Film and broadcast rental firms hire out camera drones for long takes above sets and stadiums. Battery craft must land several times an hour, and the take is lost. They need a tethered camera octocopter: an eight-rotor drone that carries the customer's own camera and stays up for two-hour takes on ground power. It flies outdoors in dry weather and full sun, travels by van, and is serviced with hand tools. If one rotor stops, it must still have the lift to come down. If ground power fails, it lands on its own reserve.

The camera is a full-frame DSLR with zoom: body 152 mm wide, lens axis 39 mm above the base, 1/4-20 UNC tripod socket. The ground unit and tether exist: 400 V DC, 10 A, 60 m of 5 mm cable with an earth core. Nobody may be able to touch live 400 V parts.

We sell 50 a year and aim at EUR 12,000 each, without camera and ground unit. The maker is a small aircraft builder with machining, sheet cutting, printing and electronics benches. Outside suppliers do composites, casting, moulding, welding, forming, heat treatment and finishing.

| Target | Value |
|---|---|
| Camera with lens | 1.5 kg |
| Span over turning propellers | at most 1.7 m |
| Height, standing | at most 0.7 m |
| Take-off mass, without tether | at most 12 kg |
| Hover power, without the tether's weight | 1,450 W |
| Reserve after power loss | at least 5 min |
| Tether pull, up to 35° from plumb | 140 N |
| Level landing | 3 g |
| Camera pan / roll | 135° / 45° each way |
| Camera tilt | 20° up to 80° down |
| Level picture, 50 mm lens | no part of the aircraft in it, from 8 s after lift-off |

# The design

**What the aircraft must carry**

The mass budget is 9 kg, but the tally comes to about 10.2 kg, so I size for 100 N of weight. A 3 g landing puts 150 N on each of two legs. A 140 N tether pull at 35° is 80 N sideways and 115 N down.

**1. Eight rotors in one flat ring**

- Propellers of 381 mm on a 570 mm radius stand 436 mm apart, with 55 mm between tips; the motors' lean brings every other gap down to 49 mm. The span is 1,521 mm.
- Propellers of 432 mm with the same gap need a 636 mm radius and span 1,705 mm, over the limit.
- Four coaxial pairs make a smaller aircraft, but with half the disc area the ideal hover power rises up to 1.41 times.
- The flat ring's ideal power is 100^1.5/√(2 × 1.225 × 0.912) = 669 W. At 48% overall efficiency, plus 50 W for electronics and the 0.6% that the motors' lean costs, that is about 1,450 W.
- Each rotor gives 28 N. If one stops, its opposite, which turns the same way, must run on to balance the torque: 23.2 N there, 11.6 N on each of its two neighbours and 28 N on each of the other four still give 158 N.
- Hover takes about 0.29 N·m a motor, against 0.5 rated.

**2. One tube size, clamped between two plates**

- All the main tubes are 25 × 1 mm. At full thrust an arm sees 28 × 460 = 12.9 N·m at its outer clamp: 30 MPa, and 2.4 mm of bend in aluminium; carbon tube with most of its fibres lengthways is at least as stiff. A 16 × 1 aluminium tube would bend 9.9 mm and tip the rotor by nearly 2°.
- Carbon tube would save about 0.5 kg over 6.1 m, but costs several times as much. The mass limit has room, so the price aim decides for 6061, with 7075 for the slotted cross tube. Only the arms are carbon, to make up for the larger battery.
- Plates are phenolic laminate for the same reason. The bottom one is 3 mm G10, because the landing gear hangs from it.
- Each arm lies in two split clamps, 50 mm apart. A screw through the bottom plate sets its reach and turn, and a dowel sets the motor's lean, 5° sideways. The tube has holes for either lean, so all eight arms are alike, and every other one goes in turned half round.

**3. Camera in the middle, tether behind it**

- The panning frame sweeps a 183 mm radius. With the tether at the centre, the camera would have to sit some 200 mm ahead. The 2.0 kg of converter and 10 Ah battery would then have to balance 3.3 kg from about 330 mm behind, where their ends would reach into the rear propeller's circle.
- So the camera takes the centre, and the tether hangs from a strut 226 mm behind it.
- The eye is 282 mm below the strut's top. The tube sees 80 × 268 = 21.4 N·m at its upper bolt hole: 60 MPa. A milled beam spreads this over the hub and two clamps on the rear arm.

**4. Legs that swing out of the picture and lock**

- Fixed legs would cross the picture as the camera pans. Each T-shaped leg instead swings 75° outward until it is level.
- Seen from the tilt axis, the raised skids are at least 17° above the lens axis. A 50 mm lens sees 13.5°.
- A landing turns each leg with 150 × 84 mm = 12.6 N·m, far more than a small motor holds. So a self-locking M5 screw in the cross tube moves a nut, and a link takes 12.6/0.0139 = 906 N. A thrust washer keeps that off the gearmotor.
- Raising a leg takes about 0.36 N·m; the drive is rated at 0.8. The stroke of 19.1 mm at 3.6 mm/s takes 5.3 s.

**5. Three direct-drive camera axes**

- Each axis has the same hollow motor, 0.4 N·m rated, with an encoder. Geared servos would add backlash that shows in the picture.
- Balance comes from sliding clamps and a slotted camera plate. A 5 mm error costs 1.8 × 9.81 × 5 = 0.09 N·m in tilt, and about 0.11 in roll. Pan feels an error only when the aircraft leans or accelerates.
- The pan shaft hangs by a shoulder on two 6801 bearings. The roll shaft overhangs about 3 N·m, so spacers set its bearings 20 mm apart: about 150 N on the rear one and 170 N on the front, where touching bearings would see some 600 N.
- Tilt runs between its motor and one 688 bearing.
- Twenty rubber dampers carry about 160 g each, of 300 g rated.

**6. Ground power first, battery at rest**

- A 3 kW converter in the open on the rear arm gives 25.6 V. That is above a full battery's 25.2 V, so the battery rests behind an ideal diode.
- Full throttle takes 8 × 25 = 200 A. The converter gives 117 A and the battery the rest.
- The 6S 10 Ah battery holds 222 Wh. Using 80% of it gives 7.3 min of hover, or 5.9 min with the full tether's weight.

**7. Cables that twist, not slide**

Pan needs no endless turning, so a slip ring is unnecessary: the leads go down the shaft's 7 mm bore and twist. The tilt leads run inside the tubes, through grommets; the roll motor's hang behind the gimbal controller. Phase leads run inside the arms. No two sockets on the power board are alike, so 12 V and 5 V can't be swapped.

**Making fifty a year**

- *Plates:* routed from sheet, with no tooling.
- *Tubes:* sawn, drilled in jigs where they need holes; the aluminium ones are anodised. The arms' carbon tube comes from a composites supplier, lacquered against sunlight.
- *Common clamp halves:* 56 an aircraft, 2,800 a year, which pays for a mould in glass-filled nylon. It asks for draft and even walls.
- *Motor mounts, knuckles, elbows, saddles, tilt seats:* milled aluminium, mostly from two sides.
- *Shafts, pins, plugs, cone nuts:* turned. The leg pins are hardened and ground.
- *Links:* laser-cut 420 stainless, reamed, then hardened.
- *Tees and antenna holder:* printed in ASA, which stands sunlight.
- *Bought:* motors, propellers, speed controllers, converter, battery, autopilot, gearmotors, bearings, dampers and fasteners.

**Assembly and service**

1. Fit the power board, autopilot and speed controllers to the bottom plate.
2. Build each arm with its motor and leads, turning every other tube half round for the opposite lean. Seen from above, each motor must lean round the hub against its propeller's turn: an anticlockwise propeller leans clockwise. The other way, the yaw leverage would be 23 − 50 = −27 mm, and the yaw control would reverse. Check all eight before flight.
3. Stack the hub upside down on its bolts, slide the arms in, fit their locating screws and tighten. Add the tether beam and belly plate.
4. Slide the leg drives into the cross tube, pin the legs to their links, then fit knuckles, pivot pins and springs. Dowel the tube's clamps and bolt the gear under the hub.
5. Build the camera mount on the bench and, with the camera on, balance tilt, roll, then pan. Take the camera off, hang the mount by four screws, plug it in and refit the camera.
6. Fit battery, mast, converter, strut and tether, then the propellers. Join the power plugs last.

For service, the camera mount comes off by the same four screws, once its supply, receiver and trigger leads are unplugged. With the battery deck and autopilot off and the leads unplugged, the 100 mm power board lifts out through the top plate's 102 mm opening. Hex keys and a 5.5 mm socket do both jobs.

**Check against the brief**

- *Camera, 1.5 kg:* met; a 5 mm error asks at most 0.11 N·m of the motors' 0.4. The 152 mm body fits between uprights 188 mm apart, with its lens axis level with the tilt axis.
- *Span and height:* met, 1,521 of 1,700 mm and 630 of 700. With the propellers off it is 1,190 mm across, which a mid-size van takes.
- *Mass:* to be weighed; 9 kg budgeted, 10.2 kg tallied, 12 allowed.
- *Hover power:* to be tested; the estimate has no margin. If the full tether weighs 1.5 kg, power rises by about 23%, which the converter can supply.
- *Two-hour takes:* to be tested in heat; the converter runs at 48% of its rating, or 59% with the full tether's weight and 71% with the reel's 15 N too. At full rating it draws 7.5 A plus losses, of the ground unit's 10.
- *Reserve:* met by calculation with the tether's weight at full height, but not shown with the reel's pull; to be timed. The tether still hangs there after a power loss, and its 1.5 kg would cut an 8 Ah battery's 5.9 min to about 4.8. So the battery has 10 Ah: 22.2 × 10 × 0.8 = 178 Wh, about 5.9 min at 1.8 kW. That adds about 0.28 kg, so to hold the hover power the eight arms are carbon tube, about 0.3 kg lighter than aluminium but dearer. The reel's 15 N on top takes about 2.1 kW and leaves 5.0 min, with no margin: a slacker reel after a power loss, or a still larger battery, has to be worked out.
- *One rotor lost:* lift is met, 158 N against 130 with the tether's 30; control is to be tested.
- *Tether pull:* the strut at 60 MPa and the beam at 117 hold it by calculation, as 6061 yields at 276, but in flight it is missed. The rotors can't fly against it: 140 N straight down on the strut tips the tail with 32 N·m, and above an estimated 27 N of side pull the tail turns. The ground unit must keep the tension low. Its reel needs a slip clutch set to 15 N, and must always hold some tether to pay out. How the existing reel can take the clutch has to be worked out with the buyer, who must agree to it. With the full tether's weight that makes 30 N at the eye, 17 N of it sideways at 35°. Upright motors would hold only 11 N, so they lean 5° sideways, left and right by turns: each rotor's 23 mm of yaw leverage (0.29/12.5) gains 570 × sin 5° = 50 mm, which lifts the 11 N to about 27 N, since the pull also takes up thrust. Leaning 35° forward, the tether passes only about 3 mm from the tip of the hanging video antenna, which sways on the dampers. Just over one degree of sway closes that gap, so the antenna must be shorter or move, and then be tested.
- *Level 3 g landing:* each skid end takes 75 N × 167 mm, 143 MPa; to be tested. Landing on two ends only, at 2.5 g, brings the skids to about 238 MPa and the tees near their limit; the skids yield at about 2.9 g. The rubber feet cushion little.
- *Camera movement:* met for roll, 60° each way, tilt, 25° up and 90° down, and pan, 150° each way. The camera trigger's free lead has to span some 285 mm at 135° of pan, and 350 mm with 45° of roll as well. A plain one of about 240 mm would fall short, so it is coiled and holds about 440 mm.
- *Clear picture:* met for legs and strut in a level hover, after 5.3 s, but missed in a lean: more than about 4° can bring a raised skid into it. The legs must swing up past level; how far they can go under the side arms, and with what link, stroke and stops, has to be worked out. The camera trigger's lead hangs free and must be tested through the full pan.
- *400 V safety:* touch-proof plug, earthed case and isolated output; to be tested.
- *Sun and dry weather:* ASA, anodising and the carbon arms' lacquer suit them. Sunlight weakens the aramid tether grip, which needs a cover that isn't in the model yet. Motors and fans are open, so it must not fly in rain.
- *Price:* not costed; parts and hours have to be added up against the EUR 12,000. Aluminium tube, phenolic plates, one tube size and the shared moulded clamp serve it; the carbon arms and the larger battery count against it.

**Still to do**

The model that follows doesn't have legs that swing past level. They, the reel's clutch, the reserve under its pull, the grip's cover and the video antenna hold up its release. Once all are settled, time the reserve and fly against the tether.

design.py (build123d, millimetres) builds the pieces and their assembly, and ends with product, the parts list, where each made piece names the folder of its shop programs. Its other words: bodies: what moves as one, the first standing still; joins: how the copies of a body hold; joints: a tree, each at 0 in the pose drawn; stops: copies that meet at the end of a range; loops: pins that close a linkage; couples: gears, screws, belts and cables; springs: their two ends; cables: drawn only; order: each copy with the way it comes from, and how far; show: about six seconds of the product at work; yearly: how many are made in a year; spec: the ratings, loads, sizes and flows of such a product; drives: what moves each axis; tools: tool points with their payload; balances: it walks, flies, swims or balances. Part 1 of 4:

FILE: design.py
"""Tethered camera octocopter: eight arms on a two-plate hub, retracting legs, and a three-axis gimbal on dampers."""

import math
from collections import defaultdict
from functools import cache

from build123d import *


# Tubes, plates, clamps
TUBE_D, TUBE_WALL = 25, 1
PLATE_T, FLOOR_T, GIMBAL_T = 2, 3, 3
PLUG_D, TUBE_SEAT_D = 22.8, 25.1  # what slides into a tube, and what a tube slides into
M3_CLEAR, M3_FINE, M3_CORE, NUT_M3 = 3.4, 3.2, 2.5, 2.4  # the fine hole is for screws that locate a tube
CLAMP_H, CLAMP_SPLIT, CLAMP_PITCH, CLAMP_T = 15, 0.25, 31, 7
CLAMP_W, CLAMP_WEB, CLAMP_ARCH_R, CLAMP_HOLE_D = CLAMP_PITCH + CLAMP_T, 2.4, 15.4, 3.3
DRAFT, CORE_DRAFT = 1, 0.6
CLAMP_BOLTS = [(0, -CLAMP_PITCH / 2), (0, CLAMP_PITCH / 2)]
NOSE_CLAMP_T = 9

# Hub
ARMS, ARM_Z, ROTOR_R = 8, 410, 570
ARM_STEP, REAR_ARM = 360 / ARMS, ARMS // 2
ARM_ROOT_R, CLAMP_RADII, HUB_R, BELLY_R = 54, (60, 110), 117, 115
ARM_KEY_R, KEY_NUT = 85, (5.6, 4.2, 1.5)  # a screw through a pressed-in nut (body, shank, height of each) sets each arm's reach and turn
BOTTOM_Z, TOP_Z = ARM_Z - CLAMP_H - FLOOR_T, ARM_Z + CLAMP_H
BELLY_GAP = 8
BELLY_Z = BOTTOM_Z - BELLY_GAP - PLATE_T
TOP_WELL_D, BOTTOM_WELL_D, BELLY_WELL_D = 102, 42, 88  # the power board lifts out through the top one
VENT_R, VENT_SIDE, VENT = 94, 15, (20, 9)  # cable and air slots beside each speed controller
ESC_R, ESC = 72, (42, 12, 25)
BOARD_R, BOARD_T, BOARD_HOLE_D, BOARD_GAP, GEL_H = 50, 2, 3.2, 3, 12
BOARD_Z = BOTTOM_Z + FLOOR_T + BOARD_GAP
STACK_HOLES = [(x, y) for x in (-14, 14) for y in (-25, 25)]
PILOT, PILOT_Z, PILOT_THREAD = (32, 40, 13), BOARD_Z + BOARD_T + NUT_M3 + GEL_H, 5
ESC_PAD_R, ESC_PAD_SIDE = 45, 3.2
CONVERTER_PADS, PACK_PADS = [[(x, -7), (x, 7)] for x in (27, -27)]  # plus, minus
MAIN_LEAD_D, MAIN_HOLE_D, MAIN_LANE_Z = 6.3, 5.2, 436  # 8 AWG silicone wire
SOCKETS = {"gimbal": (-10, -10), "retracts": (-10.5, 10), "lamps": (10, -10), "receiver": (10, 10)}  # under the board
PILOT_SOCKET = (0, 30)

# Deck, pack, mast, antennas
DECK_GAP, DECK_W, DECK_Y = 30, 56, (-100, 59)
DECK_Z = TOP_Z + PLATE_T + DECK_GAP
DECK_POSTS = [(x, y) for x in (-22, 22) for y in (-93, 53)]
PACK, PACK_Y, PACK_PAD_T = (56, 165, 71), -32, 8
PACK_Z = DECK_Z + PLATE_T + PACK_PAD_T
STRAP_W, STRAP_T, STRAP_Y = 20, 1.5, (-40, 24)
MODULE, MODULE_AT, MODULE_RIBS = (52, 16, 16), (-52, -76), 7
MAST_Y, MAST_D, MAST_L, MAST_SOCKET = 88, 4, 177, 10
FOOT_D, FOOT_H, FOOT_THREAD, SEAT_D, SEAT_H, MAST_BOSS_D = 18, 22, 7, 24, 14, 8
MAST_Z = TOP_Z + PLATE_T + FOOT_H - MAST_SOCKET
GPS_D, GPS_H, GPS_Z, MAST_TIE_Z = 50, 10, MAST_Z + MAST_L - MAST_SOCKET + SEAT_H, 554
WHIP_AT, WHIP_D, WHIP_L, WHIP_LEAN, WHIP_Z, WHIP_START = (-58, 60), 3, 143, 45, 8, 7
WHIP_FEEDS = [(way * (WHIP_START - 1) * math.sin(math.radians(WHIP_LEAN)), WHIP_Z + (WHIP_START - 1) * math.cos(math.radians(WHIP_LEAN))) for way in (-1, 1)]
SIDE_LAMPS, RECEIVER_AT, MONITOR_AT = [(-110, -26), (110, -26)], (-62, 56), (PACK[0] / 2 + 6, -98, 511)
PACK_LEADS = {"red": [(-PACK[0] / 2, -104, 486), (-54, -105, 510), (-118, -109, 448), (-106, -72.7, 435), (-78, -72.7, 435)],
              "black": [(-PACK[0] / 2, -94, 510), (-54, -119, 511), (-106, -119, 446), (-99, -79.3, 435), (-78, -79.3, 435)]}
MODULE_LEADS = [[(-54, MODULE_AT[1] + MODULE[1] / 2), PACK_PADS[0]], [(-70, MODULE_AT[1] + MODULE[1] / 2), (-48, -14), PACK_PADS[1]]]

# Converter on the rear arm, and the strut under it that takes the tether past the gimbal
CONVERTER, CONVERTER_Y, CONVERTER_BASE, CONVERTER_END, CONVERTER_THREAD, FAN = (104, 112, 33), 184, 14, 14, 10.5, (40, 10)
CONVERTER_LEADS = [[(x, CONVERTER_Y - CONVERTER[1] / 2), (x, y), pad] for (x, y), pad in zip([(46, 20), (34, 36)], CONVERTER_PADS)]
STRUT_R, STRUT_TOP, STRUT_END, STRUT_BORE, STRUT_STRAP_Z = 226, BELLY_Z + PLATE_T, 143, 16, (185, 305)
STRUT_L = STRUT_TOP - STRUT_END
ANCHOR_CLAMPS, ANCHOR_W, ANCHOR_BAR, ANCHOR_END_D, ANCHOR_SPIGOT = (140, 208), 20, (10, CLAMP_W + 2), 26, 28
ANCHOR_BOLTS = [(r - STRUT_R, y) for r in (CLAMP_RADII[1], *ANCHOR_CLAMPS) for _, y in CLAMP_BOLTS]
CONVERTER_HOLES, INLET_AT = [(x, y) for _, x in CLAMP_BOLTS for y in ANCHOR_CLAMPS], (-32, STRUT_R)
TIP_SPIGOT, TIP_CONE, TIP_D, EYE_Z, EYE_D, EYE_MOUTH_D = 20, 12, 10, 102, 5, 8
GRIP_D, GRIP_Z, CORD_D, LOOP_R, LOOP_DROP, LOOP_CLOSE = 6, (-85, -20), 2, 7, 7.3, 15
TETHER_D, TETHER_LEAN, TETHER_PULL = 5, 35, 140
TETHER_PLUG_D, TETHER_PLUG_L, TETHER_NOSE, TETHER_KEY = 13, 48, (10, 10), (1.4, 1.6)
TETHER_RUN, TETHER_RUN_TURN = 160, 7  # 60 m of tether are drawn as a stub, with the ground end on the floor
TETHER_HANG = Pos(0, STRUT_R, EYE_Z) * Rot(0, TETHER_LEAN, 0)
TETHER_END_X = -(EYE_Z - TETHER_PLUG_D / 2) * math.tan(math.radians(TETHER_LEAN))
TETHER_PLUG = Pos(TETHER_END_X, STRUT_R, TETHER_PLUG_D / 2) * Rot(0, 0, -TETHER_RUN_TURN) * Pos(0, TETHER_RUN, 0) * Rot(-90, 0, 0)
INLET_PLUG = Pos(*INLET_AT, TOP_Z + TETHER_NOSE[1] - TETHER_PLUG_L)

# Rotors
MOUNT_X, MOUNT_W, MOUNT_H, MOUNT_SEAT = (-68, -28), 29, 14, 11
MOUNT_BOLTS = [(x, y) for x in (-63, -33) for _, y in CLAMP_BOLTS]
MOUNT_BOSS_R, MOUNT_DISC_D, MOUNT_TOP, MOUNT_WINDOW = 3.75, 50, 4, (-32, -20)
MOUNT_PIN, MOUNT_PIN_X = (2, 6), sum(MOUNT_X) / 2  # sets the motor's lean on its arm
MOTOR_LEAN = 5  # sideways, left and right by turns
GUARD_GAP, GUARD_POSTS = 10, [(20, -7), (20, 7)]
GUARD_Z = (-12, CLAMP_SPLIT - GUARD_GAP)
ARM_L = ROTOR_R + MOUNT_X[1] - ARM_ROOT_R
MOTOR_PCD = 25  # four M3 on rotor and gimbal motors alike
MOTOR_HOLES = [(MOTOR_PCD / 2 * math.cos(a), MOTOR_PCD / 2 * math.sin(a)) for a in map(math.radians, (45, 135, 225, 315))]
MOTOR_D, MOTOR_H, ADAPTER_H, PROP_HUB_H, PROP_HUB_D, STUD_D, STUD_IN_NUT = 45, 32, 7, 9, 18, 6, 7.5
NUT_D, NUT_H, NUT_TIP_D, NUT_THREAD, NUT_DRILL, TOMMY_D, TOMMY_Z = 14, 19, 5, 9.5, 11.5, 2, 15.5
PROP_D, STUD_TIP = 381, MOTOR_H + ADAPTER_H + PROP_HUB_H + STUD_IN_NUT
AEROFOIL = [[(0.45, 0), (0.36, 0.42), (0.12, 0.62), (-0.25, 0.42), (-0.55, 0)], [(0.45, 0), (0.36, -0.3), (0.12, -0.38), (-0.25, -0.2), (-0.55, 0)]]  # back and face, in chords and thicknesses
BLADE = [(5, 12, 6, 6), (22, 18, 5, 21), (42, 29, 3.6, 25), (66, 36, 3, 19), (100, 34, 2.4, 12.5), (135, 27, 1.9, 9.5), (162, 20, 1.5, 8), (180, 13, 1.1, 7),
         (PROP_D / 2, 6, 0.8, 7)]  # radius, chord, thickness, twist
PROP_TURNS = (0, -5, 20, 10, 0, 25, -25, -15)
SLEEVE_R, SLEEVE_T = (318, ROTOR_R + MOUNT_X[0] - 1), 0.4
BAND_L, YELLOW_BANDS, RED_BANDS = 50, (140, 350), (262, 440)
TAIL_LAMP, TAIL_LAMP_R, TAIL_ARMS = (36, 10, 3), 480, (3, 5)

# Landing gear
GEAR_GAP, GEAR_X = 18, 33
GEAR_POSTS = [(x, y) for x in (-GEAR_X, GEAR_X) for _, y in CLAMP_BOLTS]
GEAR_CLAMP_T, GEAR_PIN, EAR_Y, EAR_T = 9, (4, 32), 40, 7  # a dowel through each clamp keys the cross tube; the lower halves' ears carry the gimbal
RING_SCREWS = [(x, y) for x in (-GEAR_X, GEAR_X) for y in (-EAR_Y, EAR_Y)]
CROSS_Z = BOTTOM_Z - GEAR_GAP - FLOOR_T - CLAMP_H
PIVOT_X, PIVOT_DROP, PIVOT_D, SPLAY, LEG_TRAVEL = 189, 32, 5, 15, 75
PIVOT_Z, CROSS_L = CROSS_Z - PIVOT_DROP, 2 * PIVOT_X
PIN_HEAD, PIN_TIP, CLIP_GROOVE = (7, 2), 2.3, (3.2, 0.7)  # groove for a DIN 6799 3.2 clip
KNUCKLE_CLAMP_T, KNUCKLE_WALL_X, KNUCKLE_BOSS_X, KNUCKLE_THREAD = 6, (0.5, 5), 8.5, 7  # along the tube, from the pivot
KNUCKLE_SCREWS, KNUCKLE_WELL, RETRACT_THREAD = [(y, z) for y in (-6.5, 6.5) for z in (-4.5, 4.5)], (6, 3.2), 9  # counterbored for ISO 4762 M3
KNUCKLE_BOLTS = [(-KNUCKLE_CLAMP_T / 2, y) for _, y in CLAMP_BOLTS]
FORK_W, FORK_GAP, FORK_TOP, FORK_END, CORNER_R = 24, 12.2, 9.2, 37, 1.6
LUG_END, FORK_WAIST, STOP_Z = 9.5, 12, (-29, -21)  # the raised leg's collar bears on a pad on each cheek
TONGUE_W, COLLAR_D, COLLAR_Z, SPIGOT_END, SPIGOT_BORE, SPIGOT_DEPTH, LEG_SCREW_Z = 12, 28, (-13, -KNUCKLE_BOSS_X), -41, 12, 24, -26
LEVER, LEVER_ANGLE, LEVER_BOSS_R, LEVER_SLOT_Z, HEAD_D, HEAD_FLARE = 15.5, 55, 3.2, 5.2, 34, (-3, 4)
LEVER_TIP = (LEVER * math.sin(math.radians(LEVER_ANGLE)), LEVER * math.cos(math.radians(LEVER_ANGLE)))
LINK_L, LINK_W, LINK_T, LINK_EYE_R, LINK_SLOT, PIN_D = 52, 5, 3, 3.2, 3.2, 3
RUNNER, RUNNER_NOSE, RUNNER_TOP, RUNNER_THREAD, RUNNER_PIN_Z, RUNNER_SLOT_Z = (20, 10, 14.7), 5, 4.5, 12, -7.5, -4  # the pin is a nose's length from the outer end
LINK_OUT = (PIVOT_X + LEVER * math.sin(math.radians(LEVER_ANGLE - SPLAY)), PIVOT_Z + LEVER * math.cos(math.radians(LEVER_ANGLE - SPLAY)))
LINK_SLOPE = math.degrees(math.asin((CROSS_Z + RUNNER_PIN_Z - LINK_OUT[1]) / LINK_L))
RUNNER_X = LINK_OUT[0] - LINK_L * math.cos(math.radians(LINK_SLOPE))
RUNNER_TRAVEL = 19.1
RETRACT_X, GEARMOTOR_X, CHANNEL_X, WINDOW_L, WEB_X = (97, PIVOT_X + KNUCKLE_WALL_X[0]), 107, (110, 153.55), 6, 179.5  # the channel's outer end stops the lowered leg
CHANNEL_W, CHANNEL_TOP, WAY_W, WAY_Z, THRUST_WELL_D = RUNNER[1] + 0.1, RUNNER_TOP + 0.1, 4.4, 3.5, 10  # the well takes a standard 5.5 mm socket
GEARMOTOR_D, GEARMOTOR_L, GEARMOTOR_HOLE, LEAD_D, LEAD_PITCH, JOURNAL_D = 16, 48, 5.5, 5, 0.8, 4
THRUST_X, THRUST_WASHER, THRUST_STUD_L = WEB_X + 0.05, (7, 3.2, 0.5), 7.5  # ISO 7089 M3 under a full nut and a lock nut on the lead screw's end
CROSS_SLOT_X, CROSS_SLOT_W, CROSS_WIRE_X, WIRE_HOLE_D = 130, 5, 52, 10
POST_X, POST_H, POST_D, POST_NECK_D, POST_THREAD, POST_SLOT, SPRING_Y = 143, 10, 6, 2.4, 5.5, (1.5, 1), 19
SPRING_D, SPRING_WIRE, SPRING_FREE = 4, 0.6, 58
BALL_D, BALL_Y, SKID_D, SKID_L = 22, 195, 12, 396
LEG_L = (PIVOT_Z - BALL_D / 2) / math.cos(math.radians(SPLAY))
LANDING_LOAD = 150  # on each leg, at 3 g
TEE_D, TEE_H, TEE_FLOOR, TEE_BOLT_Z, BARREL_D, BARREL_L = 30, 36, 14, 29, 18, 56
LEG_TUBE_L = LEG_L - TEE_FLOOR + COLLAR_Z[0]
SKID_SLEEVE_D, SKID_SLEEVE_BORE, SKID_SLEEVE_L, SKID_SLEEVE_Y = 17, 11.7, 50, 90
PLUG_L, PLUG_FLANGE, PLUG_HOLES, PLUG_PIN_Z, PLUG_PIN_L = 12, 1.5, [(0, -6), (0, 6)], 7, 10
RETRACT_BOX, RETRACT_BOX_AT, RETRACT_STRAP_X = (84, 20, 13), (-136, 17), -125
RETRACT_BOX_TOP = -math.sqrt((TUBE_D / 2) ** 2 - (RETRACT_BOX_AT[1] - RETRACT_BOX[1] / 2) ** 2)

# Dampers and the motor cage that pan and roll share
DAMPERS, DAMPER_R, DAMPER_D, DAMPER_H, DAMPER_NECK, RING_D = 20, 66, 15, 16, 8, 148
UPPER_RING_Z = CROSS_Z - CLAMP_H - GIMBAL_T
LOWER_RING_Z = UPPER_RING_Z - DAMPER_H - GIMBAL_T
CAGE_W, CAGE_H, CAGE_RISE, CAGE_CLAMP = 70, 30, 7, 30
CAGE_POSTS = [(x, y) for x in (-29, 29) for y in (-29, 29)]
PAN_Z = LOWER_RING_Z + GIMBAL_T + CAGE_RISE
GIMBAL_MOTOR_D, GIMBAL_MOTOR_H, GIMBAL_MOTOR_BORE, GIMBAL_LEAD_R = 60, 18, 10, 19
FLANGE_D, FLANGE_T, SHOULDER_D, SHOULDER_T, PILOT_SPIGOT, COUNTERSINK_D = 34, 3, 14.5, 1, 1.5, 6.8
SHAFT_D, SHAFT_BORE, SHAFT_FLAT, SHAFT_L, RELIEF_D, RELIEF_Z = 12, 7, 5, 30, 10.6, (-22, -20)
BEARING_6801, BEARING_688 = (12, 14.9, 15.4, 21, 5), (8, 10.6, 11, 16, 5)  # bore, inner ring, outer ring, outside, width
PRESS, DOWEL_PLAY, SLIP, HOUSING_FIT, SHAFT_FIT = 0.03, 0.03, 0.04, 0.01, 0.006  # tight and free dowels, running fits, and the bearings' K7 and k5 seats
CUP_D, CUP_H, CUP_LIP, CUP_LIP_D, CAGE_FLOAT_D = 26, 11, 1, 18, 4  # the cage plate centres itself on the shaft before its screws are tightened
ROLL_SPREAD, PRELOAD, SHIM = 15, 0.02, (15, 12.1, 0.6)  # spacers part the roll bearings; shims are picked to take up each cage's tolerances
FLAT_Z = SHIM[2] - FLANGE_T - SHOULDER_T - 2 * BEARING_6801[4]
SADDLE_T, SADDLE_BOSS, ROLL_SADDLE_T, NUT_WELL_D = 5, 4, 10, 26
SADDLE_DROP = CAGE_H + GIMBAL_T - CUP_LIP + SADDLE_BOSS
PAN_SADDLE_Y, BOOM_CLAMPS, ROLL_CLAMP_X = (-32, 61), (30, 56), 23  # the boom slides 7 each way to trim the pan

# Gimbal frame and camera
AXIS_Z, TILT_Y = 154, -46  # the camera stands ahead of the pan axis, and balances the roll drive behind it
SIDE_X, SIDE_REACH, SIDE_END, SIDE_CLAMP = (-136, 123), 112, -28, 22  # lengths along the side arms count from the tilt axis
HEAD, BAR_Y = Pos(0, TILT_Y, 0), TILT_Y + SIDE_REACH
BOOM_Z, BOOM_START = PAN_Z - SADDLE_DROP - SADDLE_T - CLAMP_H, 19
ROLL_Y = BAR_Y + CLAMP_H + ROLL_SADDLE_T + SADDLE_DROP + ROLL_SPREAD
DROP_Y, DROP_END, DROP_WIRE_Z = ROLL_Y + GIMBAL_T + CLAMP_H, 118, 218
ELBOW_W, ELBOW_END, ELBOW_FLOOR, ELBOW_WAY, ELBOW_EAR, ELBOW_EAR_W, ELBOW_SLIT = 30, -40, -18, 14, 21, 14, 1
ELBOW_SCREWS, ELBOW_NECK_D, ELBOW_NECK_Z = [(-8, 17), (8, 17), (17.5, -33)], 29, -16  # two screws across the top slit, one across the socket's
ELBOW_BOLT_Z = -27  # a bolt right through the socket keeps and clocks its tube
SLIT_SAW_D, SLIT_SAW_AT, ELBOW_SPOT_D, LEAD_IN = 40, (28, -36), 6.5, 0.4
BOOM_L, DROP_L = DROP_Y + ELBOW_W / 2 - BOOM_START, BOOM_Z + ELBOW_FLOOR - DROP_END
BAR_L, SIDE_L = SIDE_X[1] - SIDE_X[0] + ELBOW_W, SIDE_REACH + ELBOW_FLOOR - SIDE_END
TILT_PLATE, TILT_BOLTS = (2 * SIDE_CLAMP + 9, 40), [(x, y) for x in (-SIDE_CLAMP, SIDE_CLAMP) for _, y in CLAMP_BOLTS]
TILT_SEAT_T, TILT_BOSS_D, TILT_BOSS_H, IDLER_T, IDLER_LIP_D = 4.5, 32, 8, 6, 13
UPRIGHT_T, TRAY_DROP, UPRIGHT_FOOT_D, UPRIGHT_HEAD_D = 4, 62, 28, (36, 22)
TRAY_X = (SIDE_X[0] + CLAMP_H + TILT_BOSS_H + GIMBAL_MOTOR_H + UPRIGHT_T, SIDE_X[1] - CLAMP_H - IDLER_T - SHOULDER_T - UPRIGHT_T)
TRAY_Z, TRAY_L = AXIS_Z - TRAY_DROP, TRAY_X[1] - TRAY_X[0] - 2 * PLUG_FLANGE
STUB_COLLAR_D, STUB_THREAD_D, STUB_THREAD_L, STUB_RELIEF = 10, 6, 12.5, 2
TRAY_CLAMPS, CAMERA_PLATE_T, CAMERA_PLATE_Y, CAMERA_PAD_T = (3, 41), 6, (-20, 50), 2
CAMERA_SLOT, CAMERA_PAD = (22, 6.6), (44, 32)  # slot for the 1/4-20 UNC camera screw
CAMERA_Z, LENS_X, LENS_Y, TRIPOD_Y = TRAY_Z + CLAMP_H + CAMERA_PLATE_T + CAMERA_PAD_T, 18, 2, 33
CONTROLLER, CONTROLLER_Y = (56, 60, 22), 98
FPV, FPV_Y, FPV_HOLES = (30, 18, 28), -23, (-9, 9)
IMU, IMU_X, VIDEO_ROD_L, SIDE_WIRE_Y = (24, 16, 7), 78, 96, 9
SHUTTER_COIL = [(-120 + 10 * math.cos(k * math.pi / 2), -40 + 10 * math.sin(k * math.pi / 2), 336 - 2.5 * k) for k in range(25)]  # it draws out as the camera pans
SHUTTER_LEAD = [(-100, -40, 378), *SHUTTER_COIL, (-111, -40, 254), (-119, -35, 220), (-152, -30, 202)]
CAMERA_LEAD = [(-120, 0, 196), (-85, -4, 212), (-70, 4, 203), (-73, 20, 180), (-73, 26, 112)]
TRIGGER_AT, GIMBAL_PLUG = (-25, 8, 152), Pos(-49, 104, 300) * Rot(0, -20, 0)
SUPPLY_D, SUPPLY_DROP_Y, SUPPLY_IN_BORE, SUPPLY_LANE_X, BOOM_TIE_Y = 2.2, 22.6, (2, 1.1), -21, 116  # the gimbal's supply pair, through the pan shaft and along the boom
SUPPLY_TIED_X = -TUBE_D / 2 - SUPPLY_D

UP = (Align.CENTER, Align.CENTER, Align.MIN)
DOWN = (Align.CENTER, Align.CENTER, Align.MAX)


# ---------------------------------------------------------------- features that many pieces share

def turned(*points):
    """A solid of revolution about z through (radius, z) corners."""
    with BuildPart() as part:
        with BuildSketch(Plane.XZ) as half:
            Polygon(*points, align=None)
        revolve(half.sketch, Axis.Z)
    return part.part


def holes(points, d, plane=Plane.XY, depth=None):
    """Drills square to a plane: right through, or so deep under it."""
    tool = Solid.make_cylinder(d / 2, depth or 600, Plane((0, 0, -(depth or 300))))
    return [plane.location * Pos(x, y) * tool for x, y in points]


def lead_in(d, plane):
    """The chamfer at the mouth of a bore that goes in under a plane."""
    return plane.location * Solid.make_cone(d / 2 - 1, d / 2 + LEAD_IN, 1 + LEAD_IN, Plane((0, 0, -1 - LEAD_IN)))


def ring(outer, inner, length):
    with BuildPart() as part:
        Cylinder(outer / 2, length, align=UP)
        Hole(inner / 2)
    return part.part


def tube(length, *cuts, d=TUBE_D):
    """A sawn tube along x from the origin, less its holes and slots."""
    with BuildPart() as part:
        with BuildSketch(Plane.YZ):
            Circle(d / 2)
            Circle(d / 2 - TUBE_WALL, mode=Mode.SUBTRACT)
        extrude(amount=length)
        for cut in cuts:
            add(cut, mode=Mode.SUBTRACT)
    return part.part


def case(size, radius=2):
    """A small housing with rounded upright edges, standing on z = 0."""
    with BuildPart() as part:
        with BuildSketch():
            RectangleRounded(size[0], size[1], radius)
        extrude(amount=size[2])
    return part.part


def around(radius, count, start=0.0, side=0.0):
    """Points on a circle, each moved sideways along its tangent."""
    turns = [math.radians(start + 360 / count * k) for k in range(count)]
    return [(radius * math.cos(a) - side * math.sin(a), radius * math.sin(a) + side * math.cos(a)) for a in turns]


def clamp_holes(radius, count=ARMS, start=0.0):
    return [p for _, side in CLAMP_BOLTS for p in around(radius, count, start, side)]


def trough(length, x=0.0):
    """The room that a tube along x takes."""
    return Pos(x - length / 2, 0, 0) * Solid.make_cylinder(TUBE_D / 2, length, Plane.YZ)


SIDE_UP = Plane((0, 0, 0), x_dir=(1, 0, 0), z_dir=(0, 1, 0))  # looks along +y
UNDER = Plane((0, 0, 0), x_dir=(1, 0, 0), z_dir=(0, 0, -1))


# ---------------------------------------------------------------- hub

def hub_outline(radius):
    with BuildSketch() as outline:
        RegularPolygon(radius, ARMS, major_radius=False, rotation=ARM_STEP / 2)
        fillet(outline.vertices(), 20)
    return outline.sketch


def hub_windows(posts=()):
    """A slot on each side of each speed controller, but none where a post stands."""
    slots = [place * Pos(0, side) for place in PolarLocations(VENT_R, ARMS, ARM_STEP / 2) for side in (-VENT_SIDE, VENT_SIDE)]
    with BuildSketch() as windows:
        with Locations(*[slot for slot in slots if all((slot.position - Vector(post)).length > VENT[0] / 2 for post in posts)]):
            SlotOverall(*VENT)
    return windows.sketch


@cache
def make_top_plate():
    with BuildPart() as plate:
        with BuildSketch():
            add(hub_outline(HUB_R))
            add(hub_windows(DECK_POSTS), mode=Mode.SUBTRACT)
            Circle(TOP_WELL_D / 2, mode=Mode.SUBTRACT)
            with Locations(*[p for r in CLAMP_RADII for p in clamp_holes(r)], *DECK_POSTS, (0, MAST_Y), WHIP_AT):
                Circle(M3_CLEAR / 2, mode=Mode.SUBTRACT)
        extrude(amount=PLATE_T)
    return plate.part


@cache
def make_bottom_plate():
    with BuildPart() as plate:
        with BuildSketch():
            add(hub_outline(HUB_R))
            add(hub_windows(), mode=Mode.SUBTRACT)
            Circle(BOTTOM_WELL_D / 2, mode=Mode.SUBTRACT)
            with Locations(*[p for r in CLAMP_RADII for p in clamp_holes(r)], *GEAR_POSTS, *STACK_HOLES):
                Circle(M3_CLEAR / 2, mode=Mode.SUBTRACT)
            with PolarLocations(ARM_KEY_R, ARMS):
                Circle(KEY_NUT[1] / 2, mode=Mode.SUBTRACT)
        extrude(amount=FLOOR_T)
    return plate.part


@cache
def make_belly_plate():
    with BuildPart() as plate:
        with BuildSketch():
            add(hub_outline(BELLY_R))
            Circle(BELLY_WELL_D / 2, mode=Mode.SUBTRACT)
            with PolarLocations(VENT_R - 8, ARMS, ARM_STEP / 2):
                RectangleRounded(40, 42, 10, mode=Mode.SUBTRACT)
            with Locations(*clamp_holes(CLAMP_RADII[1], ARMS // 2, ARM_STEP), *clamp_holes(CLAMP_RADII[1], 1, 90)):
                Circle(M3_CLEAR / 2, mode=Mode.SUBTRACT)
        extrude(amount=PLATE_T)
    return plate.part


@cache
def make_deck():
    with BuildPart() as plate:
        with BuildSketch():
            with Locations((0, sum(DECK_Y) / 2)):
                RectangleRounded(DECK_W, DECK_Y[1] - DECK_Y[0], 5)
            with Locations((0, -62), (0, -8)):
                SlotOverall(40, 18, rotation=90, mode=Mode.SUBTRACT)
            with Locations(*DECK_POSTS):
                Circle(M3_CLEAR / 2, mode=Mode.SUBTRACT)
        extrude(amount=PLATE_T)
    return plate.part


@cache
def make_pack_pad():
    with BuildPart() as pad:
        with BuildSketch():
            with Locations((0, sum(DECK_Y) / 2)):
                RectangleRounded(DECK_W - 2, DECK_Y[1] - DECK_Y[0] - 24, 4)
        extrude(amount=PACK_PAD_T)
    return pad.part


def clamp_cores():
    """The bolt holes of a moulded clamp half, with draft."""
    height = CLAMP_H - CLAMP_SPLIT
    core = Solid.make_cone(CLAMP_HOLE_D / 2 + height * math.tan(math.radians(CORE_DRAFT)), CLAMP_HOLE_D / 2, height)
    return [Pos(x, y, CLAMP_SPLIT) * core for x, y in CLAMP_BOLTS]


@cache
def make_clamp_half():
    with BuildPart() as clamp:
        with BuildSketch(Plane.XY.offset(CLAMP_SPLIT)):
            Rectangle(CLAMP_T - 1, CLAMP_W)
        extrude(amount=CLAMP_H - CLAMP_SPLIT, taper=DRAFT)
        Cylinder(CLAMP_ARCH_R, CLAMP_T, rotation=(0, 90, 0), mode=Mode.INTERSECT)
        with BuildSketch(Plane.XY.offset(CLAMP_SPLIT)):
            Rectangle(CLAMP_WEB, CLAMP_PITCH)
        extrude(amount=CLAMP_H - CLAMP_SPLIT, taper=DRAFT)
        with Locations(*[(x, y, CLAMP_SPLIT) for x, y in CLAMP_BOLTS]):
            Cone(CLAMP_T / 2, CLAMP_T / 2 - (CLAMP_H - CLAMP_SPLIT) * math.tan(math.radians(DRAFT)), CLAMP_H - CLAMP_SPLIT, align=UP)
        add([trough(2 * CLAMP_T), *clamp_cores()], mode=Mode.SUBTRACT)
        roots = [e for e in clamp.edges() if abs(abs((at := e @ 0.5).X) - CLAMP_WEB / 2) < 0.35 and at.Z < CLAMP_H - 0.1 and math.hypot(at.Y,
                at.Z) > CLAMP_ARCH_R - 1]
        fillet(roots, 0.6)
    return clamp.part


def milled_clamp(thickness):
    with BuildPart() as clamp:
        with BuildSketch(Plane.XY.offset(CLAMP_SPLIT)):
            RectangleRounded(thickness, CLAMP_W, 2)
        extrude(amount=CLAMP_H - CLAMP_SPLIT)
        add(trough(2 * thickness), mode=Mode.SUBTRACT)
        add(holes(CLAMP_BOLTS, M3_CLEAR), mode=Mode.SUBTRACT)
    return clamp.part


@cache
def make_nose_clamp():
    return milled_clamp(NOSE_CLAMP_T)


@cache
def make_power_board():
    with BuildPart() as board:
        with BuildSketch():
            Circle(BOARD_R)
            with Locations(*STACK_HOLES):
                Circle(BOARD_HOLE_D / 2, mode=Mode.SUBTRACT)
            with Locations(*CONVERTER_PADS, *PACK_PADS):
                Circle(MAIN_HOLE_D / 2, mode=Mode.SUBTRACT)
            with Locations(*[p for way in (-1, 1) for p in around(ESC_PAD_R, ARMS, ARM_STEP / 2, way * ESC_PAD_SIDE)]):
                Circle(1.075, mode=Mode.SUBTRACT)  # for 1.5 mm2 wire
        extrude(amount=BOARD_T)
    return board.part


@cache
def make_mast():
    with BuildPart() as mast:
        Cylinder(MAST_D / 2, MAST_L, align=UP)
    return mast.part


@cache
def make_mast_foot():
    with BuildPart() as foot:
        add(turned((0, 0), (FOOT_D / 2, 0), (FOOT_D / 2, 2), (MAST_BOSS_D / 2, 5), (MAST_BOSS_D / 2, FOOT_H), (0, FOOT_H)))
        add(holes([(0, 0)], MAST_D + 0.1, Plane.XY.offset(FOOT_H), MAST_SOCKET), mode=Mode.SUBTRACT)
        add(holes([(0, 0)], 3, UNDER, FOOT_THREAD), mode=Mode.SUBTRACT)
        add(holes([(0, 0)], M3_CORE, UNDER, FOOT_THREAD + 1.5), mode=Mode.SUBTRACT)
    return foot.part


@cache
def make_gps_seat():
    with BuildPart() as seat:
        add(turned((0, 0), (MAST_BOSS_D / 2, 0), (MAST_BOSS_D / 2, SEAT_H - 4), (SEAT_D / 2, SEAT_H - 1.5), (SEAT_D / 2, SEAT_H), (0, SEAT_H)))
        add(holes([(0, 0)], MAST_D + 0.1, UNDER, MAST_SOCKET), mode=Mode.SUBTRACT)
    return seat.part


def whip_places():
    return [Pos(0, 0, WHIP_Z) * Rot(0, lean, 0) * Pos(0, 0, WHIP_START) for lean in (-WHIP_LEAN, WHIP_LEAN)]


@cache
def make_antenna_holder():
    with BuildPart() as holder:
        with BuildSketch(Plane.XZ):
            Polygon((-9, 0), (9, 0), (9, 10), (14, 15), (14, 16), (8, 22), (-8, 22), (-14, 16), (-14, 15), (-9, 10), align=None)
        extrude(amount=5, both=True)
        with Locations(*whip_places()):
            Cylinder(WHIP_D / 2 + 0.1, 20, align=UP, mode=Mode.SUBTRACT)
        add(holes(WHIP_FEEDS, 2.6, Plane.XZ.offset(1.5), 10), mode=Mode.SUBTRACT)  # for the coax leads
        add(holes([(0, 0)], 4, UNDER, 7), mode=Mode.SUBTRACT)  # for a heat-set insert
    return holder.part


def spigot(length):
    """What is glued into a tube's end, standing on z = 0."""
    r = PLUG_D / 2
    return turned((STRUT_BORE / 2, 0), (r, 0), (r, length - 0.5), (r - 0.5, length), (STRUT_BORE / 2, length))


@cache
def make_tether_anchor():
    """A beam under the rear arm, from the hub's outer clamp to the strut; the origin is on the strut's top."""
    stations, r = [x for x, _ in ANCHOR_BOLTS[::2]], ANCHOR_END_D / 2
    corner = (stations[-1] + ANCHOR_BAR[0] / 2, ANCHOR_BAR[1] / 2)
    touch = around(r, 1, math.degrees(math.atan2(corner[1], corner[0]) - math.acos(r / math.hypot(*corner))))[0]
    with BuildPart() as anchor:
        with BuildSketch() as plan:
            with Locations((stations[0] / 2, 0)):
                Rectangle(-stations[0], ANCHOR_W)
            with Locations(*[(x, 0) for x in stations]):
                Rectangle(*ANCHOR_BAR)
            Polygon((corner[0], -corner[1]), (touch[0], -touch[1]), touch, corner, align=None)
            Circle(r)
            fillet([v for v in plan.vertices() if abs(abs(v.Y) - ANCHOR_W / 2) < 0.01], 6.2)
            fillet([v for v in plan.vertices() if abs(abs(v.Y) - ANCHOR_BAR[1] / 2) < 0.01], 2)
        extrude(amount=BELLY_GAP)
        with BuildSketch(Plane.XY.offset(BELLY_GAP)), Locations(*[(x, 0) for x in stations[1:]]):
            RectangleRounded(*ANCHOR_BAR, 2)
        extrude(amount=FLOOR_T)  # seats for the clamps
        add(spigot(ANCHOR_SPIGOT).rotate(Axis.X, 180))
        add(holes([(0, 0)], STRUT_BORE), mode=Mode.SUBTRACT)
        add(holes(ANCHOR_BOLTS, M3_CLEAR), mode=Mode.SUBTRACT)
        add(holes([(0, -ANCHOR_SPIGOT / 2)], M3_FINE, Plane.XZ), mode=Mode.SUBTRACT)
    return anchor.part


@cache
def make_tether_strut():
    return tube(STRUT_L, holes([(TIP_SPIGOT / 2, 0), (STRUT_L - ANCHOR_SPIGOT / 2, 0)], M3_FINE))


@cache
def make_strut_tip():
    """The strut's foot, with the eye that the tether hangs in."""
    eye, r = EYE_Z - STRUT_END, TIP_D / 2
    with BuildPart() as tip:
        add(turned((0, 0), (TUBE_D / 2, 0), (TUBE_D / 2, -PLUG_FLANGE), (r, -TIP_CONE), (r, eye - r), (0, eye - r)))
        fillet(tip.edges().sort_by(Axis.Z)[0], r - 1)
        add(spigot(TIP_SPIGOT))
        with Locations(*[Pos(0, way * r, eye) * Rot(-90 * way, 0, 0) for way in (-1, 1)]):
            CounterSinkHole(EYE_D / 2, EYE_MOUTH_D / 2, TIP_D, 90)
        add(holes([(0, TIP_SPIGOT / 2)], M3_FINE, Plane.YZ), mode=Mode.SUBTRACT)
    return tip.part


# ---------------------------------------------------------------- arms

@cache
def make_arm():
    """It has holes for a lean to either side; every other arm goes in turned half round."""
    pin = holes([(ROTOR_R + MOUNT_PIN_X - ARM_ROOT_R, 0)], MOUNT_PIN[0] + 0.1, UNDER.offset(TUBE_D), TUBE_D)
    return tube(ARM_L, holes([(ARM_KEY_R - ARM_ROOT_R, 0)], M3_FINE),
                [Rot(turn, 0, 0) * hole for turn in (MOTOR_LEAN, 180 - MOTOR_LEAN) for hole in pin])


def mount_block():
    """The plan of both halves of the motor mount's clamp: a block with four screw bosses."""
    with BuildSketch() as plan:
        with Locations((sum(MOUNT_X) / 2, 0)):
            Rectangle(MOUNT_X[1] - MOUNT_X[0], MOUNT_W)
        with Locations(*[(x, 0) for x, _ in MOUNT_BOLTS[::2]]):
            RectangleRounded(10, CLAMP_PITCH + 2 * MOUNT_BOSS_R, 1.5)
        fillet([v for v in plan.vertices() if abs(abs(v.Y) - MOUNT_W / 2) < 0.01 and abs(v.X - sum(MOUNT_X) / 2) < 11], 3.1)
    return plan.sketch


def mount_window(start):
    """The opening in front of the arm's end."""
    with BuildSketch() as window:
        with Locations(((start + MOUNT_WINDOW[1]) / 2, 0)):
            RectangleRounded(MOUNT_WINDOW[1] - start, TUBE_D, 3.2)
    return window.sketch


def mount_tongue(width):
    """The plan of the plate that runs from the clamp to a disc under the motor."""
    with BuildSketch() as plan:
        Circle(MOUNT_DISC_D / 2)
        with Locations((MOUNT_BOLTS[-1][0] / 2, 0)):
            Rectangle(-MOUNT_BOLTS[-1][0], width)
        fillet([v for v in plan.vertices() if abs(abs(v.Y) - width / 2) < 0.01 and v.X > MOUNT_X[1]], 6)
    return plan.sketch


@cache
def make_motor_mount():
    with BuildPart() as mount:
        with BuildSketch(Plane.XY.offset(CLAMP_SPLIT)):
            add(mount_tongue(CLAMP_PITCH + 2 * MOUNT_BOSS_R))
        extrude(amount=MOUNT_TOP - CLAMP_SPLIT)
        with BuildSketch(Plane.XY.offset(CLAMP_SPLIT)):
            add(mount_block())
        extrude(amount=MOUNT_H - CLAMP_SPLIT)
        extrude(mount_window(MOUNT_WINDOW[0]), amount=MOUNT_TOP, mode=Mode.SUBTRACT)
        with Locations(*[(0, side * (MOUNT_W / 2 + 7), MOUNT_SEAT) for side in (-1, 1)]):
            Box(200, 18, 5, align=UP, mode=Mode.SUBTRACT)  # shoulders for the screw heads
        add(trough(MOUNT_X[1] - MOUNT_X[0], sum(MOUNT_X) / 2), mode=Mode.SUBTRACT)
        add(holes(MOUNT_BOLTS + MOTOR_HOLES, M3_CLEAR), mode=Mode.SUBTRACT)
        add(holes(GUARD_POSTS, 3), mode=Mode.SUBTRACT)
        add(holes([(0, 0)], 10), mode=Mode.SUBTRACT)
    return mount.part


@cache
def make_mount_cap():
    with BuildPart() as cap:
        with BuildSketch(Plane.XY.offset(GUARD_Z[0])) as guard:
            with Locations((MOUNT_BOLTS[-1][0], 0)):
                Rectangle(10, CLAMP_PITCH + 2 * MOUNT_BOSS_R, align=(Align.MIN, Align.CENTER))
            Polygon((-23, -CLAMP_PITCH / 2 - MOUNT_BOSS_R), (24, -10.5), (24, 10.5), (-23, CLAMP_PITCH / 2 + MOUNT_BOSS_R), align=None)
            fillet(guard.vertices().group_by(Axis.X)[-1], 3)
            add(mount_window(MOUNT_X[1]), mode=Mode.SUBTRACT)
            Circle(9, mode=Mode.SUBTRACT)
        extrude(amount=GUARD_Z[1] - GUARD_Z[0])
        with BuildSketch(Plane.XY.offset(-MOUNT_H)):
            add(mount_block())
        extrude(amount=MOUNT_H - CLAMP_SPLIT)
        with Locations(*[(0, side * (MOUNT_W / 2 + 7), GUARD_Z[0]) for side in (-1, 1)]):
            Box(200, 18, 5, align=DOWN, mode=Mode.SUBTRACT)
        add(trough(MOUNT_X[1] - MOUNT_X[0], sum(MOUNT_X) / 2), mode=Mode.SUBTRACT)
        add(holes(MOUNT_BOLTS, 3), mode=Mode.SUBTRACT)
        add(holes(GUARD_POSTS, M3_CLEAR), mode=Mode.SUBTRACT)
        add(holes([(MOUNT_PIN_X, 0)], MOUNT_PIN[0] - PRESS), mode=Mode.SUBTRACT)
    return cap.part


@cache
def make_prop_nut():
    """M6: right-handed in the silver nuts and left-handed in the dark ones, so that each propeller's drag tightens its nut."""
    with BuildPart() as nut:
        add(turned((0, 0), (NUT_D / 2, 0), (NUT_D / 2, 2), (NUT_TIP_D / 2, NUT_H), (0, NUT_H)))
        fillet(nut.edges().sort_by(Axis.Z)[-1], 1.5)
        add(holes([(0, 0)], STUD_D, UNDER, NUT_THREAD), mode=Mode.SUBTRACT)
        add(holes([(0, 0)], STUD_D - 1, UNDER, NUT_DRILL), mode=Mode.SUBTRACT)
        add(holes([(0, TOMMY_Z)], TOMMY_D, Plane.YZ), mode=Mode.SUBTRACT)  # for a tommy bar
    return nut.part


# ---------------------------------------------------------------- landing gear

@cache
def make_gear_plate():
    with BuildPart() as plate:
        with BuildSketch():
            RectangleRounded(2 * GEAR_X + 12, CLAMP_PITCH + 11, 5)
            SlotOverall(48, 20, mode=Mode.SUBTRACT)
            with Locations(*GEAR_POSTS):
                Circle(M3_CLEAR / 2, mode=Mode.SUBTRACT)
            with Locations((-GEAR_X, 0), (GEAR_X, 0)):
                Circle(GEAR_PIN[0] / 2 + 0.1, mode=Mode.SUBTRACT)
        extrude(amount=FLOOR_T)
    return plate.part


@cache
def make_gear_clamp():
    with BuildPart() as clamp:
        add(milled_clamp(GEAR_CLAMP_T))
        add(holes([(0, 0)], GEAR_PIN[0] - PRESS), mode=Mode.SUBTRACT)
    return clamp.part


@cache
def make_gear_saddle():
    """The lower half of a gear clamp, with an ear at each end for the gimbal's upper ring."""
    with BuildPart() as saddle:
        with BuildSketch(Plane.XY.offset(CLAMP_H)):
            SlotCenterToCenter(2 * EAR_Y, GEAR_CLAMP_T, rotation=90)
        extrude(amount=-EAR_T)
        add(milled_clamp(GEAR_CLAMP_T))
        add(trough(2 * GEAR_CLAMP_T), mode=Mode.SUBTRACT)
        add(holes(CLAMP_BOLTS, M3_CLEAR), mode=Mode.SUBTRACT)
        add(holes([(0, 0)], GEAR_PIN[0] - PRESS), mode=Mode.SUBTRACT)
        add(holes([(0, -EAR_Y), (0, EAR_Y)], 3), mode=Mode.SUBTRACT)
    return saddle.part


@cache
def make_cross_tube():
    middle = CROSS_L / 2
    with BuildPart() as slots:
        with BuildSketch():
            with Locations((0, 0), (CROSS_L, 0)):
                SlotOverall(2 * (middle - CROSS_SLOT_X), CROSS_SLOT_W)  # for the links
        extrude(amount=-TUBE_D)
    return tube(CROSS_L, slots.part, holes([(middle - POST_X, 0), (middle + POST_X, 0)], M3_CLEAR, SIDE_UP),
                holes([(middle - GEAR_X, 0), (middle + GEAR_X, 0)], GEAR_PIN[0] + DOWEL_PLAY),
                holes([(middle - CROSS_WIRE_X, 0), (middle + CROSS_WIRE_X, 0)], WIRE_HOLE_D, SIDE_UP.offset(TUBE_D), TUBE_D))


@cache
def make_tube_plug():
    with BuildPart() as plug:
        add(turned((0, 0), (TUBE_D / 2, 0), (TUBE_D / 2, PLUG_FLANGE), (PLUG_D / 2, PLUG_FLANGE), (PLUG_D / 2, PLUG_L - 0.5), (PLUG_D / 2 - 0.5, PLUG_L),
                   (0, PLUG_L)))
        add(holes(PLUG_HOLES, 3), mode=Mode.SUBTRACT)
        add(holes([(0, PLUG_PIN_Z)], PIN_D - PRESS, Plane.YZ), mode=Mode.SUBTRACT)  # for the dowel that clocks it
    return plug.part


@cache
def make_knuckle():
    """The leg's fork, with half a clamp for the cross tube and a wall that closes it; the origin is on the tube's axis, above the pivot."""
    half = [(CLAMP_W / 2, -CLAMP_SPLIT), (CLAMP_W / 2, -LUG_END), (FORK_W / 2, -FORK_WAIST), (FORK_W / 2, -FORK_END), (FORK_GAP / 2, -FORK_END),
            (FORK_GAP / 2, -FORK_TOP)]
    with BuildSketch() as fork:
        Polygon(*[(-y, z) for y, z in half], *half[::-1], align=None)
        fillet([v for v in fork.vertices() if abs(v.Y + FORK_TOP) < 0.01 or abs(v.Y + FORK_WAIST) < 0.01], CORNER_R)
    with BuildSketch() as gap, Locations((0, -FORK_TOP)):
        RectangleRounded(FORK_GAP, FORK_END, CORNER_R, align=(Align.CENTER, Align.MAX))
    with BuildPart() as knuckle:
        with BuildSketch(Plane.YZ.offset(-KNUCKLE_CLAMP_T)):
            add(fork.sketch)
            Circle(TUBE_D / 2, mode=Mode.SUBTRACT)
        extrude(amount=KNUCKLE_CLAMP_T + KNUCKLE_WALL_X[0])
        with BuildSketch(Plane.YZ.offset(KNUCKLE_WALL_X[0])) as wall:
            Circle(TUBE_D / 2)
            add(gap.sketch, mode=Mode.SUBTRACT)
            add(fork.sketch)
            fillet([v for v in wall.vertices() if abs(v.Y + CLAMP_SPLIT) < 0.01 and abs(v.X) < TUBE_D / 2 + 0.1], CORNER_R)
        extrude(amount=KNUCKLE_WALL_X[1] - KNUCKLE_WALL_X[0])
        with BuildSketch(Plane.YZ.offset(KNUCKLE_WALL_X[1])):
            Circle(TUBE_D / 2)
            add(gap.sketch, mode=Mode.SUBTRACT)
            with Locations(*[(way * (FORK_W + FORK_GAP) / 4, sum(STOP_Z) / 2) for way in (-1, 1)]):
                Rectangle((FORK_W - FORK_GAP) / 2, STOP_Z[1] - STOP_Z[0])
        extrude(amount=KNUCKLE_BOSS_X - KNUCKLE_WALL_X[1])
        add(holes(KNUCKLE_SCREWS, M3_CLEAR, Plane.YZ.offset(KNUCKLE_BOSS_X), KNUCKLE_BOSS_X), mode=Mode.SUBTRACT)
        add(holes(KNUCKLE_SCREWS, KNUCKLE_WELL[0], Plane.YZ.offset(KNUCKLE_BOSS_X), KNUCKLE_WELL[1]), mode=Mode.SUBTRACT)
        add(holes(KNUCKLE_BOLTS, 3, Plane.XY, KNUCKLE_THREAD), mode=Mode.SUBTRACT)
        add(holes(KNUCKLE_BOLTS, M3_CORE, Plane.XY, KNUCKLE_THREAD + 1.5), mode=Mode.SUBTRACT)
        add(holes([(0, -PIVOT_DROP)], PIVOT_D, Plane.XZ), mode=Mode.SUBTRACT)
        add(holes([(0, LEVER - PIVOT_DROP)], 3, Plane.XZ), mode=Mode.SUBTRACT)  # the lever's pin is reached here at half stroke; a screw shuts each side
    return knuckle.part


@cache
def make_knuckle_cap():
    return milled_clamp(KNUCKLE_CLAMP_T)


@cache
def make_pivot_pin(grinding_stock=0.0):
    r, head, root, groove = (PIVOT_D - SLIP) / 2 + grinding_stock, PIN_HEAD[0] / 2, CLIP_GROOVE[0] / 2, -FORK_W - 0.1
    land, tip = groove - CLIP_GROOVE[1], groove - PIN_TIP
    with BuildPart() as pin:
        add(turned((0, PIN_HEAD[1]), (head - 0.5, PIN_HEAD[1]), (head, PIN_HEAD[1] - 0.5), (head, 0), (r, 0), (r, groove), (root, groove), (root, land),
                   (r, land), (r, tip + 0.4 + grinding_stock), (r - 0.4 - grinding_stock, tip), (0, tip)))
    return pin.part


def leg_head_outline():
    """The tongue seen along the pivot: a round shoulder, and the lever that the link pulls."""
    out, top = LEVER_TIP[0] + LEVER_BOSS_R, LEVER_TIP[1] + LEVER_BOSS_R
    with BuildSketch() as outline:
        Polygon((-16, COLLAR_Z[1]), (out, COLLAR_Z[1]), (out, top), (LEVER_TIP[0] - LEVER_BOSS_R / 2, top), (-9, 3), (-16, COLLAR_Z[1] + 3), align=None)
        fillet([v for v in outline.vertices() if v.Y > LEVER_TIP[1]], LEVER_BOSS_R)
        fillet([v for v in outline.vertices() if -1 < v.Y < 4], 6)
    return outline.sketch


def leg_head_blank():
    """The head as turned: spigot, collar, and a flare that leaves metal for the lever."""
    top = LEVER_TIP[1] + LEVER_BOSS_R
    return turned((0, top), (0, SPIGOT_END), (PLUG_D / 2 - 0.5, SPIGOT_END), (PLUG_D / 2, SPIGOT_END + 0.5), (PLUG_D / 2, COLLAR_Z[0]),
                  (COLLAR_D / 2, COLLAR_Z[0]), (COLLAR_D / 2, HEAD_FLARE[0]), (HEAD_D / 2, HEAD_FLARE[1]), (HEAD_D / 2, top))

@cache
def make_leg_head():
    with BuildPart() as head:
        add(leg_head_outline().rotate(Axis.X, 90).moved(Pos(0, TONGUE_W / 2, 0)).faces())
        extrude(amount=TONGUE_W, dir=(0, -1, 0))
        with Locations((0, 0, COLLAR_Z[1])):
            Box(HEAD_D, HEAD_D, -SPIGOT_END, align=DOWN)
        add(leg_head_blank(), mode=Mode.INTERSECT)
        with Locations((0, 0, LEVER_SLOT_Z)):
            Box(40, LINK_SLOT, 20, align=UP, mode=Mode.SUBTRACT)
        add(holes([(0, 0)], SPIGOT_BORE, UNDER.offset(-SPIGOT_END), SPIGOT_DEPTH), mode=Mode.SUBTRACT)
        add(holes([(0, 0)], PIVOT_D, Plane.XZ), mode=Mode.SUBTRACT)
        add(holes([LEVER_TIP], PIN_D - PRESS, Plane.XZ), mode=Mode.SUBTRACT)
        add(holes([(0, LEG_SCREW_Z)], 3, Plane.XZ), mode=Mode.SUBTRACT)
    return head.part


@cache
def make_leg_tube():
    return tube(LEG_TUBE_L, holes([(COLLAR_Z[0] - LEG_SCREW_Z, 0)], M3_CLEAR, SIDE_UP), holes([(LEG_TUBE_L - TEE_BOLT_Z + TEE_FLOOR, 0)], M3_CLEAR))


@cache
def make_tee():
    with BuildPart() as tee:
        add(turned((0, 0), (BARREL_D / 2 - 0.5, 0), (TEE_D / 2, TEE_FLOOR - 2), (TEE_D / 2, TEE_H), (0, TEE_H)))
        Cylinder(BARREL_D / 2, BARREL_L, rotation=(90, 0, 0))
        with Locations((0, 0, TEE_BOLT_Z)):
            Cylinder(4, TEE_D + 1, rotation=(0, 90, 0))
        add(holes([(0, 0)], TUBE_D + 0.2, Plane.XY.offset(TEE_H), TEE_H - TEE_FLOOR), mode=Mode.SUBTRACT)
        add(turned((0, TEE_FLOOR - 6), (TUBE_D / 2 - 7.5, TEE_FLOOR - 6), (TUBE_D / 2 - 1.5, TEE_FLOOR), (0, TEE_FLOOR)), mode=Mode.SUBTRACT)  # a pitched floor prints without support
        add(lead_in(TUBE_D + 0.2, Plane.XY.offset(TEE_H)), mode=Mode.SUBTRACT)
        with BuildSketch(Plane.XZ):
            Circle(r := SKID_D / 2 + 0.1)
            Polygon(*around(r, 1, -130), (0, -r / math.cos(math.radians(40))), *around(r, 1, -50), align=None)  # a teardrop
        extrude(amount=BARREL_L, both=True, mode=Mode.SUBTRACT)
        add(holes([(0, TEE_BOLT_Z)], M3_CLEAR, Plane.YZ), mode=Mode.SUBTRACT)
    return tee.part


@cache
def make_skid():
    return tube(SKID_L, d=SKID_D)


@cache
def make_skid_sleeve():
    return ring(SKID_SLEEVE_D, SKID_SLEEVE_BORE, SKID_SLEEVE_L)


def runner_channel(end=CHANNEL_X[1]):
    with BuildSketch() as plan, Locations(((CHANNEL_X[0] + end) / 2, 0)):
        RectangleRounded(end - CHANNEL_X[0], CHANNEL_W, CORNER_R)
    return plan.sketch


@cache
def make_retract_body():
    """It reaches from the gearmotor to the knuckle, so that the link's force closes in it and not through the tube."""
    start, end, r = *RETRACT_X, PLUG_D / 2
    with BuildPart() as body:
        add(turned((0, start), (r - 0.5, start), (r, start + 0.5), (r, end), (0, end)).rotate(Axis.Y, 90))
        add(holes([(0, 0)], GEARMOTOR_D + 0.1, Plane.YZ.offset(GEARMOTOR_X), GEARMOTOR_X - start), mode=Mode.SUBTRACT)
        add(lead_in(GEARMOTOR_D + 0.1, Plane((start, 0, 0), z_dir=(-1, 0, 0))), mode=Mode.SUBTRACT)
        add(holes([(0, 0)], LEAD_D + 0.5, Plane.YZ.offset(CHANNEL_X[0] + 3), 8), mode=Mode.SUBTRACT)
        add(holes([(0, 0)], JOURNAL_D + 0.1, Plane.YZ), mode=Mode.SUBTRACT)
        add(holes([(0, 0)], THRUST_WELL_D, Plane.YZ.offset(end), end - WEB_X), mode=Mode.SUBTRACT)
        add(holes([(0, -GEARMOTOR_HOLE), (0, GEARMOTOR_HOLE)], 2.2, Plane.YZ.offset(CHANNEL_X[0] + 1), 8), mode=Mode.SUBTRACT)
        extrude(Pos(0, 0, CHANNEL_TOP) * runner_channel(), amount=-2 * r, mode=Mode.SUBTRACT)
        extrude(runner_channel(CHANNEL_X[0] + WINDOW_L), amount=r, mode=Mode.SUBTRACT)  # room for the upper screw's head
        for way, align in ((-1, Align.MAX), (1, Align.MIN)):
            with Locations((end, 0, way * WAY_Z)):
                Box(end - CHANNEL_X[0] - WINDOW_L / 2, WAY_W, r, align=(Align.MAX, Align.CENTER, align), mode=Mode.SUBTRACT)  # ways for the link, and for a hex driver with a 100 mm blade
        add(holes([(POST_X, 0)], 3, SIDE_UP), mode=Mode.SUBTRACT)
        add(holes(KNUCKLE_SCREWS, 3, Plane.YZ.offset(end), RETRACT_THREAD), mode=Mode.SUBTRACT)
        add(holes(KNUCKLE_SCREWS, M3_CORE, Plane.YZ.offset(end), RETRACT_THREAD + 1.5), mode=Mode.SUBTRACT)
    return body.part


@cache
def make_runner():
    """The lead screw's nut. It is long, so that the channel's roof and the tube's bore take the link's tilting force."""
    with BuildPart() as runner:
        with BuildSketch(Plane.XY.offset(RUNNER_TOP)), Locations((RUNNER_NOSE - RUNNER[0] / 2, 0)):
            RectangleRounded(RUNNER[0], RUNNER[1], CORNER_R + 0.2)
        extrude(amount=-RUNNER[2])
        with Locations((0, 0, RUNNER_SLOT_Z)):
            Box(2 * RUNNER[0], LINK_SLOT, 10, align=DOWN, mode=Mode.SUBTRACT)
        add(holes([(0, 0)], LEAD_D, Plane.YZ), mode=Mode.SUBTRACT)
        add(holes([(0, 0)], LEAD_D + 0.5, Plane.YZ.offset(RUNNER_NOSE - RUNNER_THREAD), RUNNER[0]), mode=Mode.SUBTRACT)
        add(holes([(0, RUNNER_PIN_Z)], PIN_D - PRESS, Plane.XZ), mode=Mode.SUBTRACT)
    return runner.part


@cache
def make_link():
    with BuildPart() as link:
        with BuildSketch() as outline:
            with Locations((LINK_L / 2, 0)):
                Rectangle(LINK_L, LINK_W)
            with Locations((0, 0), (LINK_L, 0)):
                Circle(LINK_EYE_R)
            fillet([v for v in outline.vertices() if abs(abs(v.Y) - LINK_W / 2) < 0.01], 5)
        extrude(amount=LINK_T)
        add(holes([(0, 0), (LINK_L, 0)], PIN_D + 0.1), mode=Mode.SUBTRACT)
    return link.part


@cache
def make_spring_post():
    neck = SPRING_Y - TUBE_D / 2
    with BuildPart() as post:
        add(turned((0, -POST_THREAD), (1.2, -POST_THREAD), (1.5, -POST_THREAD + 0.3), (1.5, 0), (POST_D / 2, 0), (POST_D / 2, neck - 1),
                   (POST_NECK_D / 2, neck - 1),
                   (POST_NECK_D / 2, neck + 1), (POST_D / 2, neck + 1), (POST_D / 2, POST_H), (0, POST_H)))
        with Locations((0, 0, POST_H)):
            Box(POST_D, *POST_SLOT, align=DOWN, mode=Mode.SUBTRACT)  # screwdriver slot
    return post.part


def spring_ends():
    """The two posts of the right leg's spring, as (x, z)."""
    return (POST_X, CROSS_Z), (PIVOT_X - LEG_SCREW_Z * math.sin(math.radians(SPLAY)), PIVOT_Z + LEG_SCREW_Z * math.cos(math.radians(SPLAY)))


SPRING_L = round(math.dist(*spring_ends()) - POST_D, 1)


@cache
def make_leg_spring():
    # A close-wound coil with a hook at each end, drawn as its sleeve without the hooks
    return ring(SPRING_D, SPRING_D - 2 * SPRING_WIRE, SPRING_L)


# ---------------------------------------------------------------- gimbal

def damper_ring(well, bolts, ways):
    with BuildSketch() as plan:
        Circle(RING_D / 2)
        Circle(well / 2, mode=Mode.SUBTRACT)
        with Locations(*around(DAMPER_R, DAMPERS, 180 / DAMPERS)):
            Circle(DAMPER_NECK / 2, mode=Mode.SUBTRACT)
        with PolarLocations(46, 2, 90):
            SlotOverall(44, 14, rotation=90, mode=Mode.SUBTRACT)
        with Locations(*bolts):
            Circle(M3_CLEAR / 2, mode=Mode.SUBTRACT)
        with Locations(*ways):
            Circle(3.25, mode=Mode.SUBTRACT)  # lets a screw's head or a driver pass
    return plan.sketch
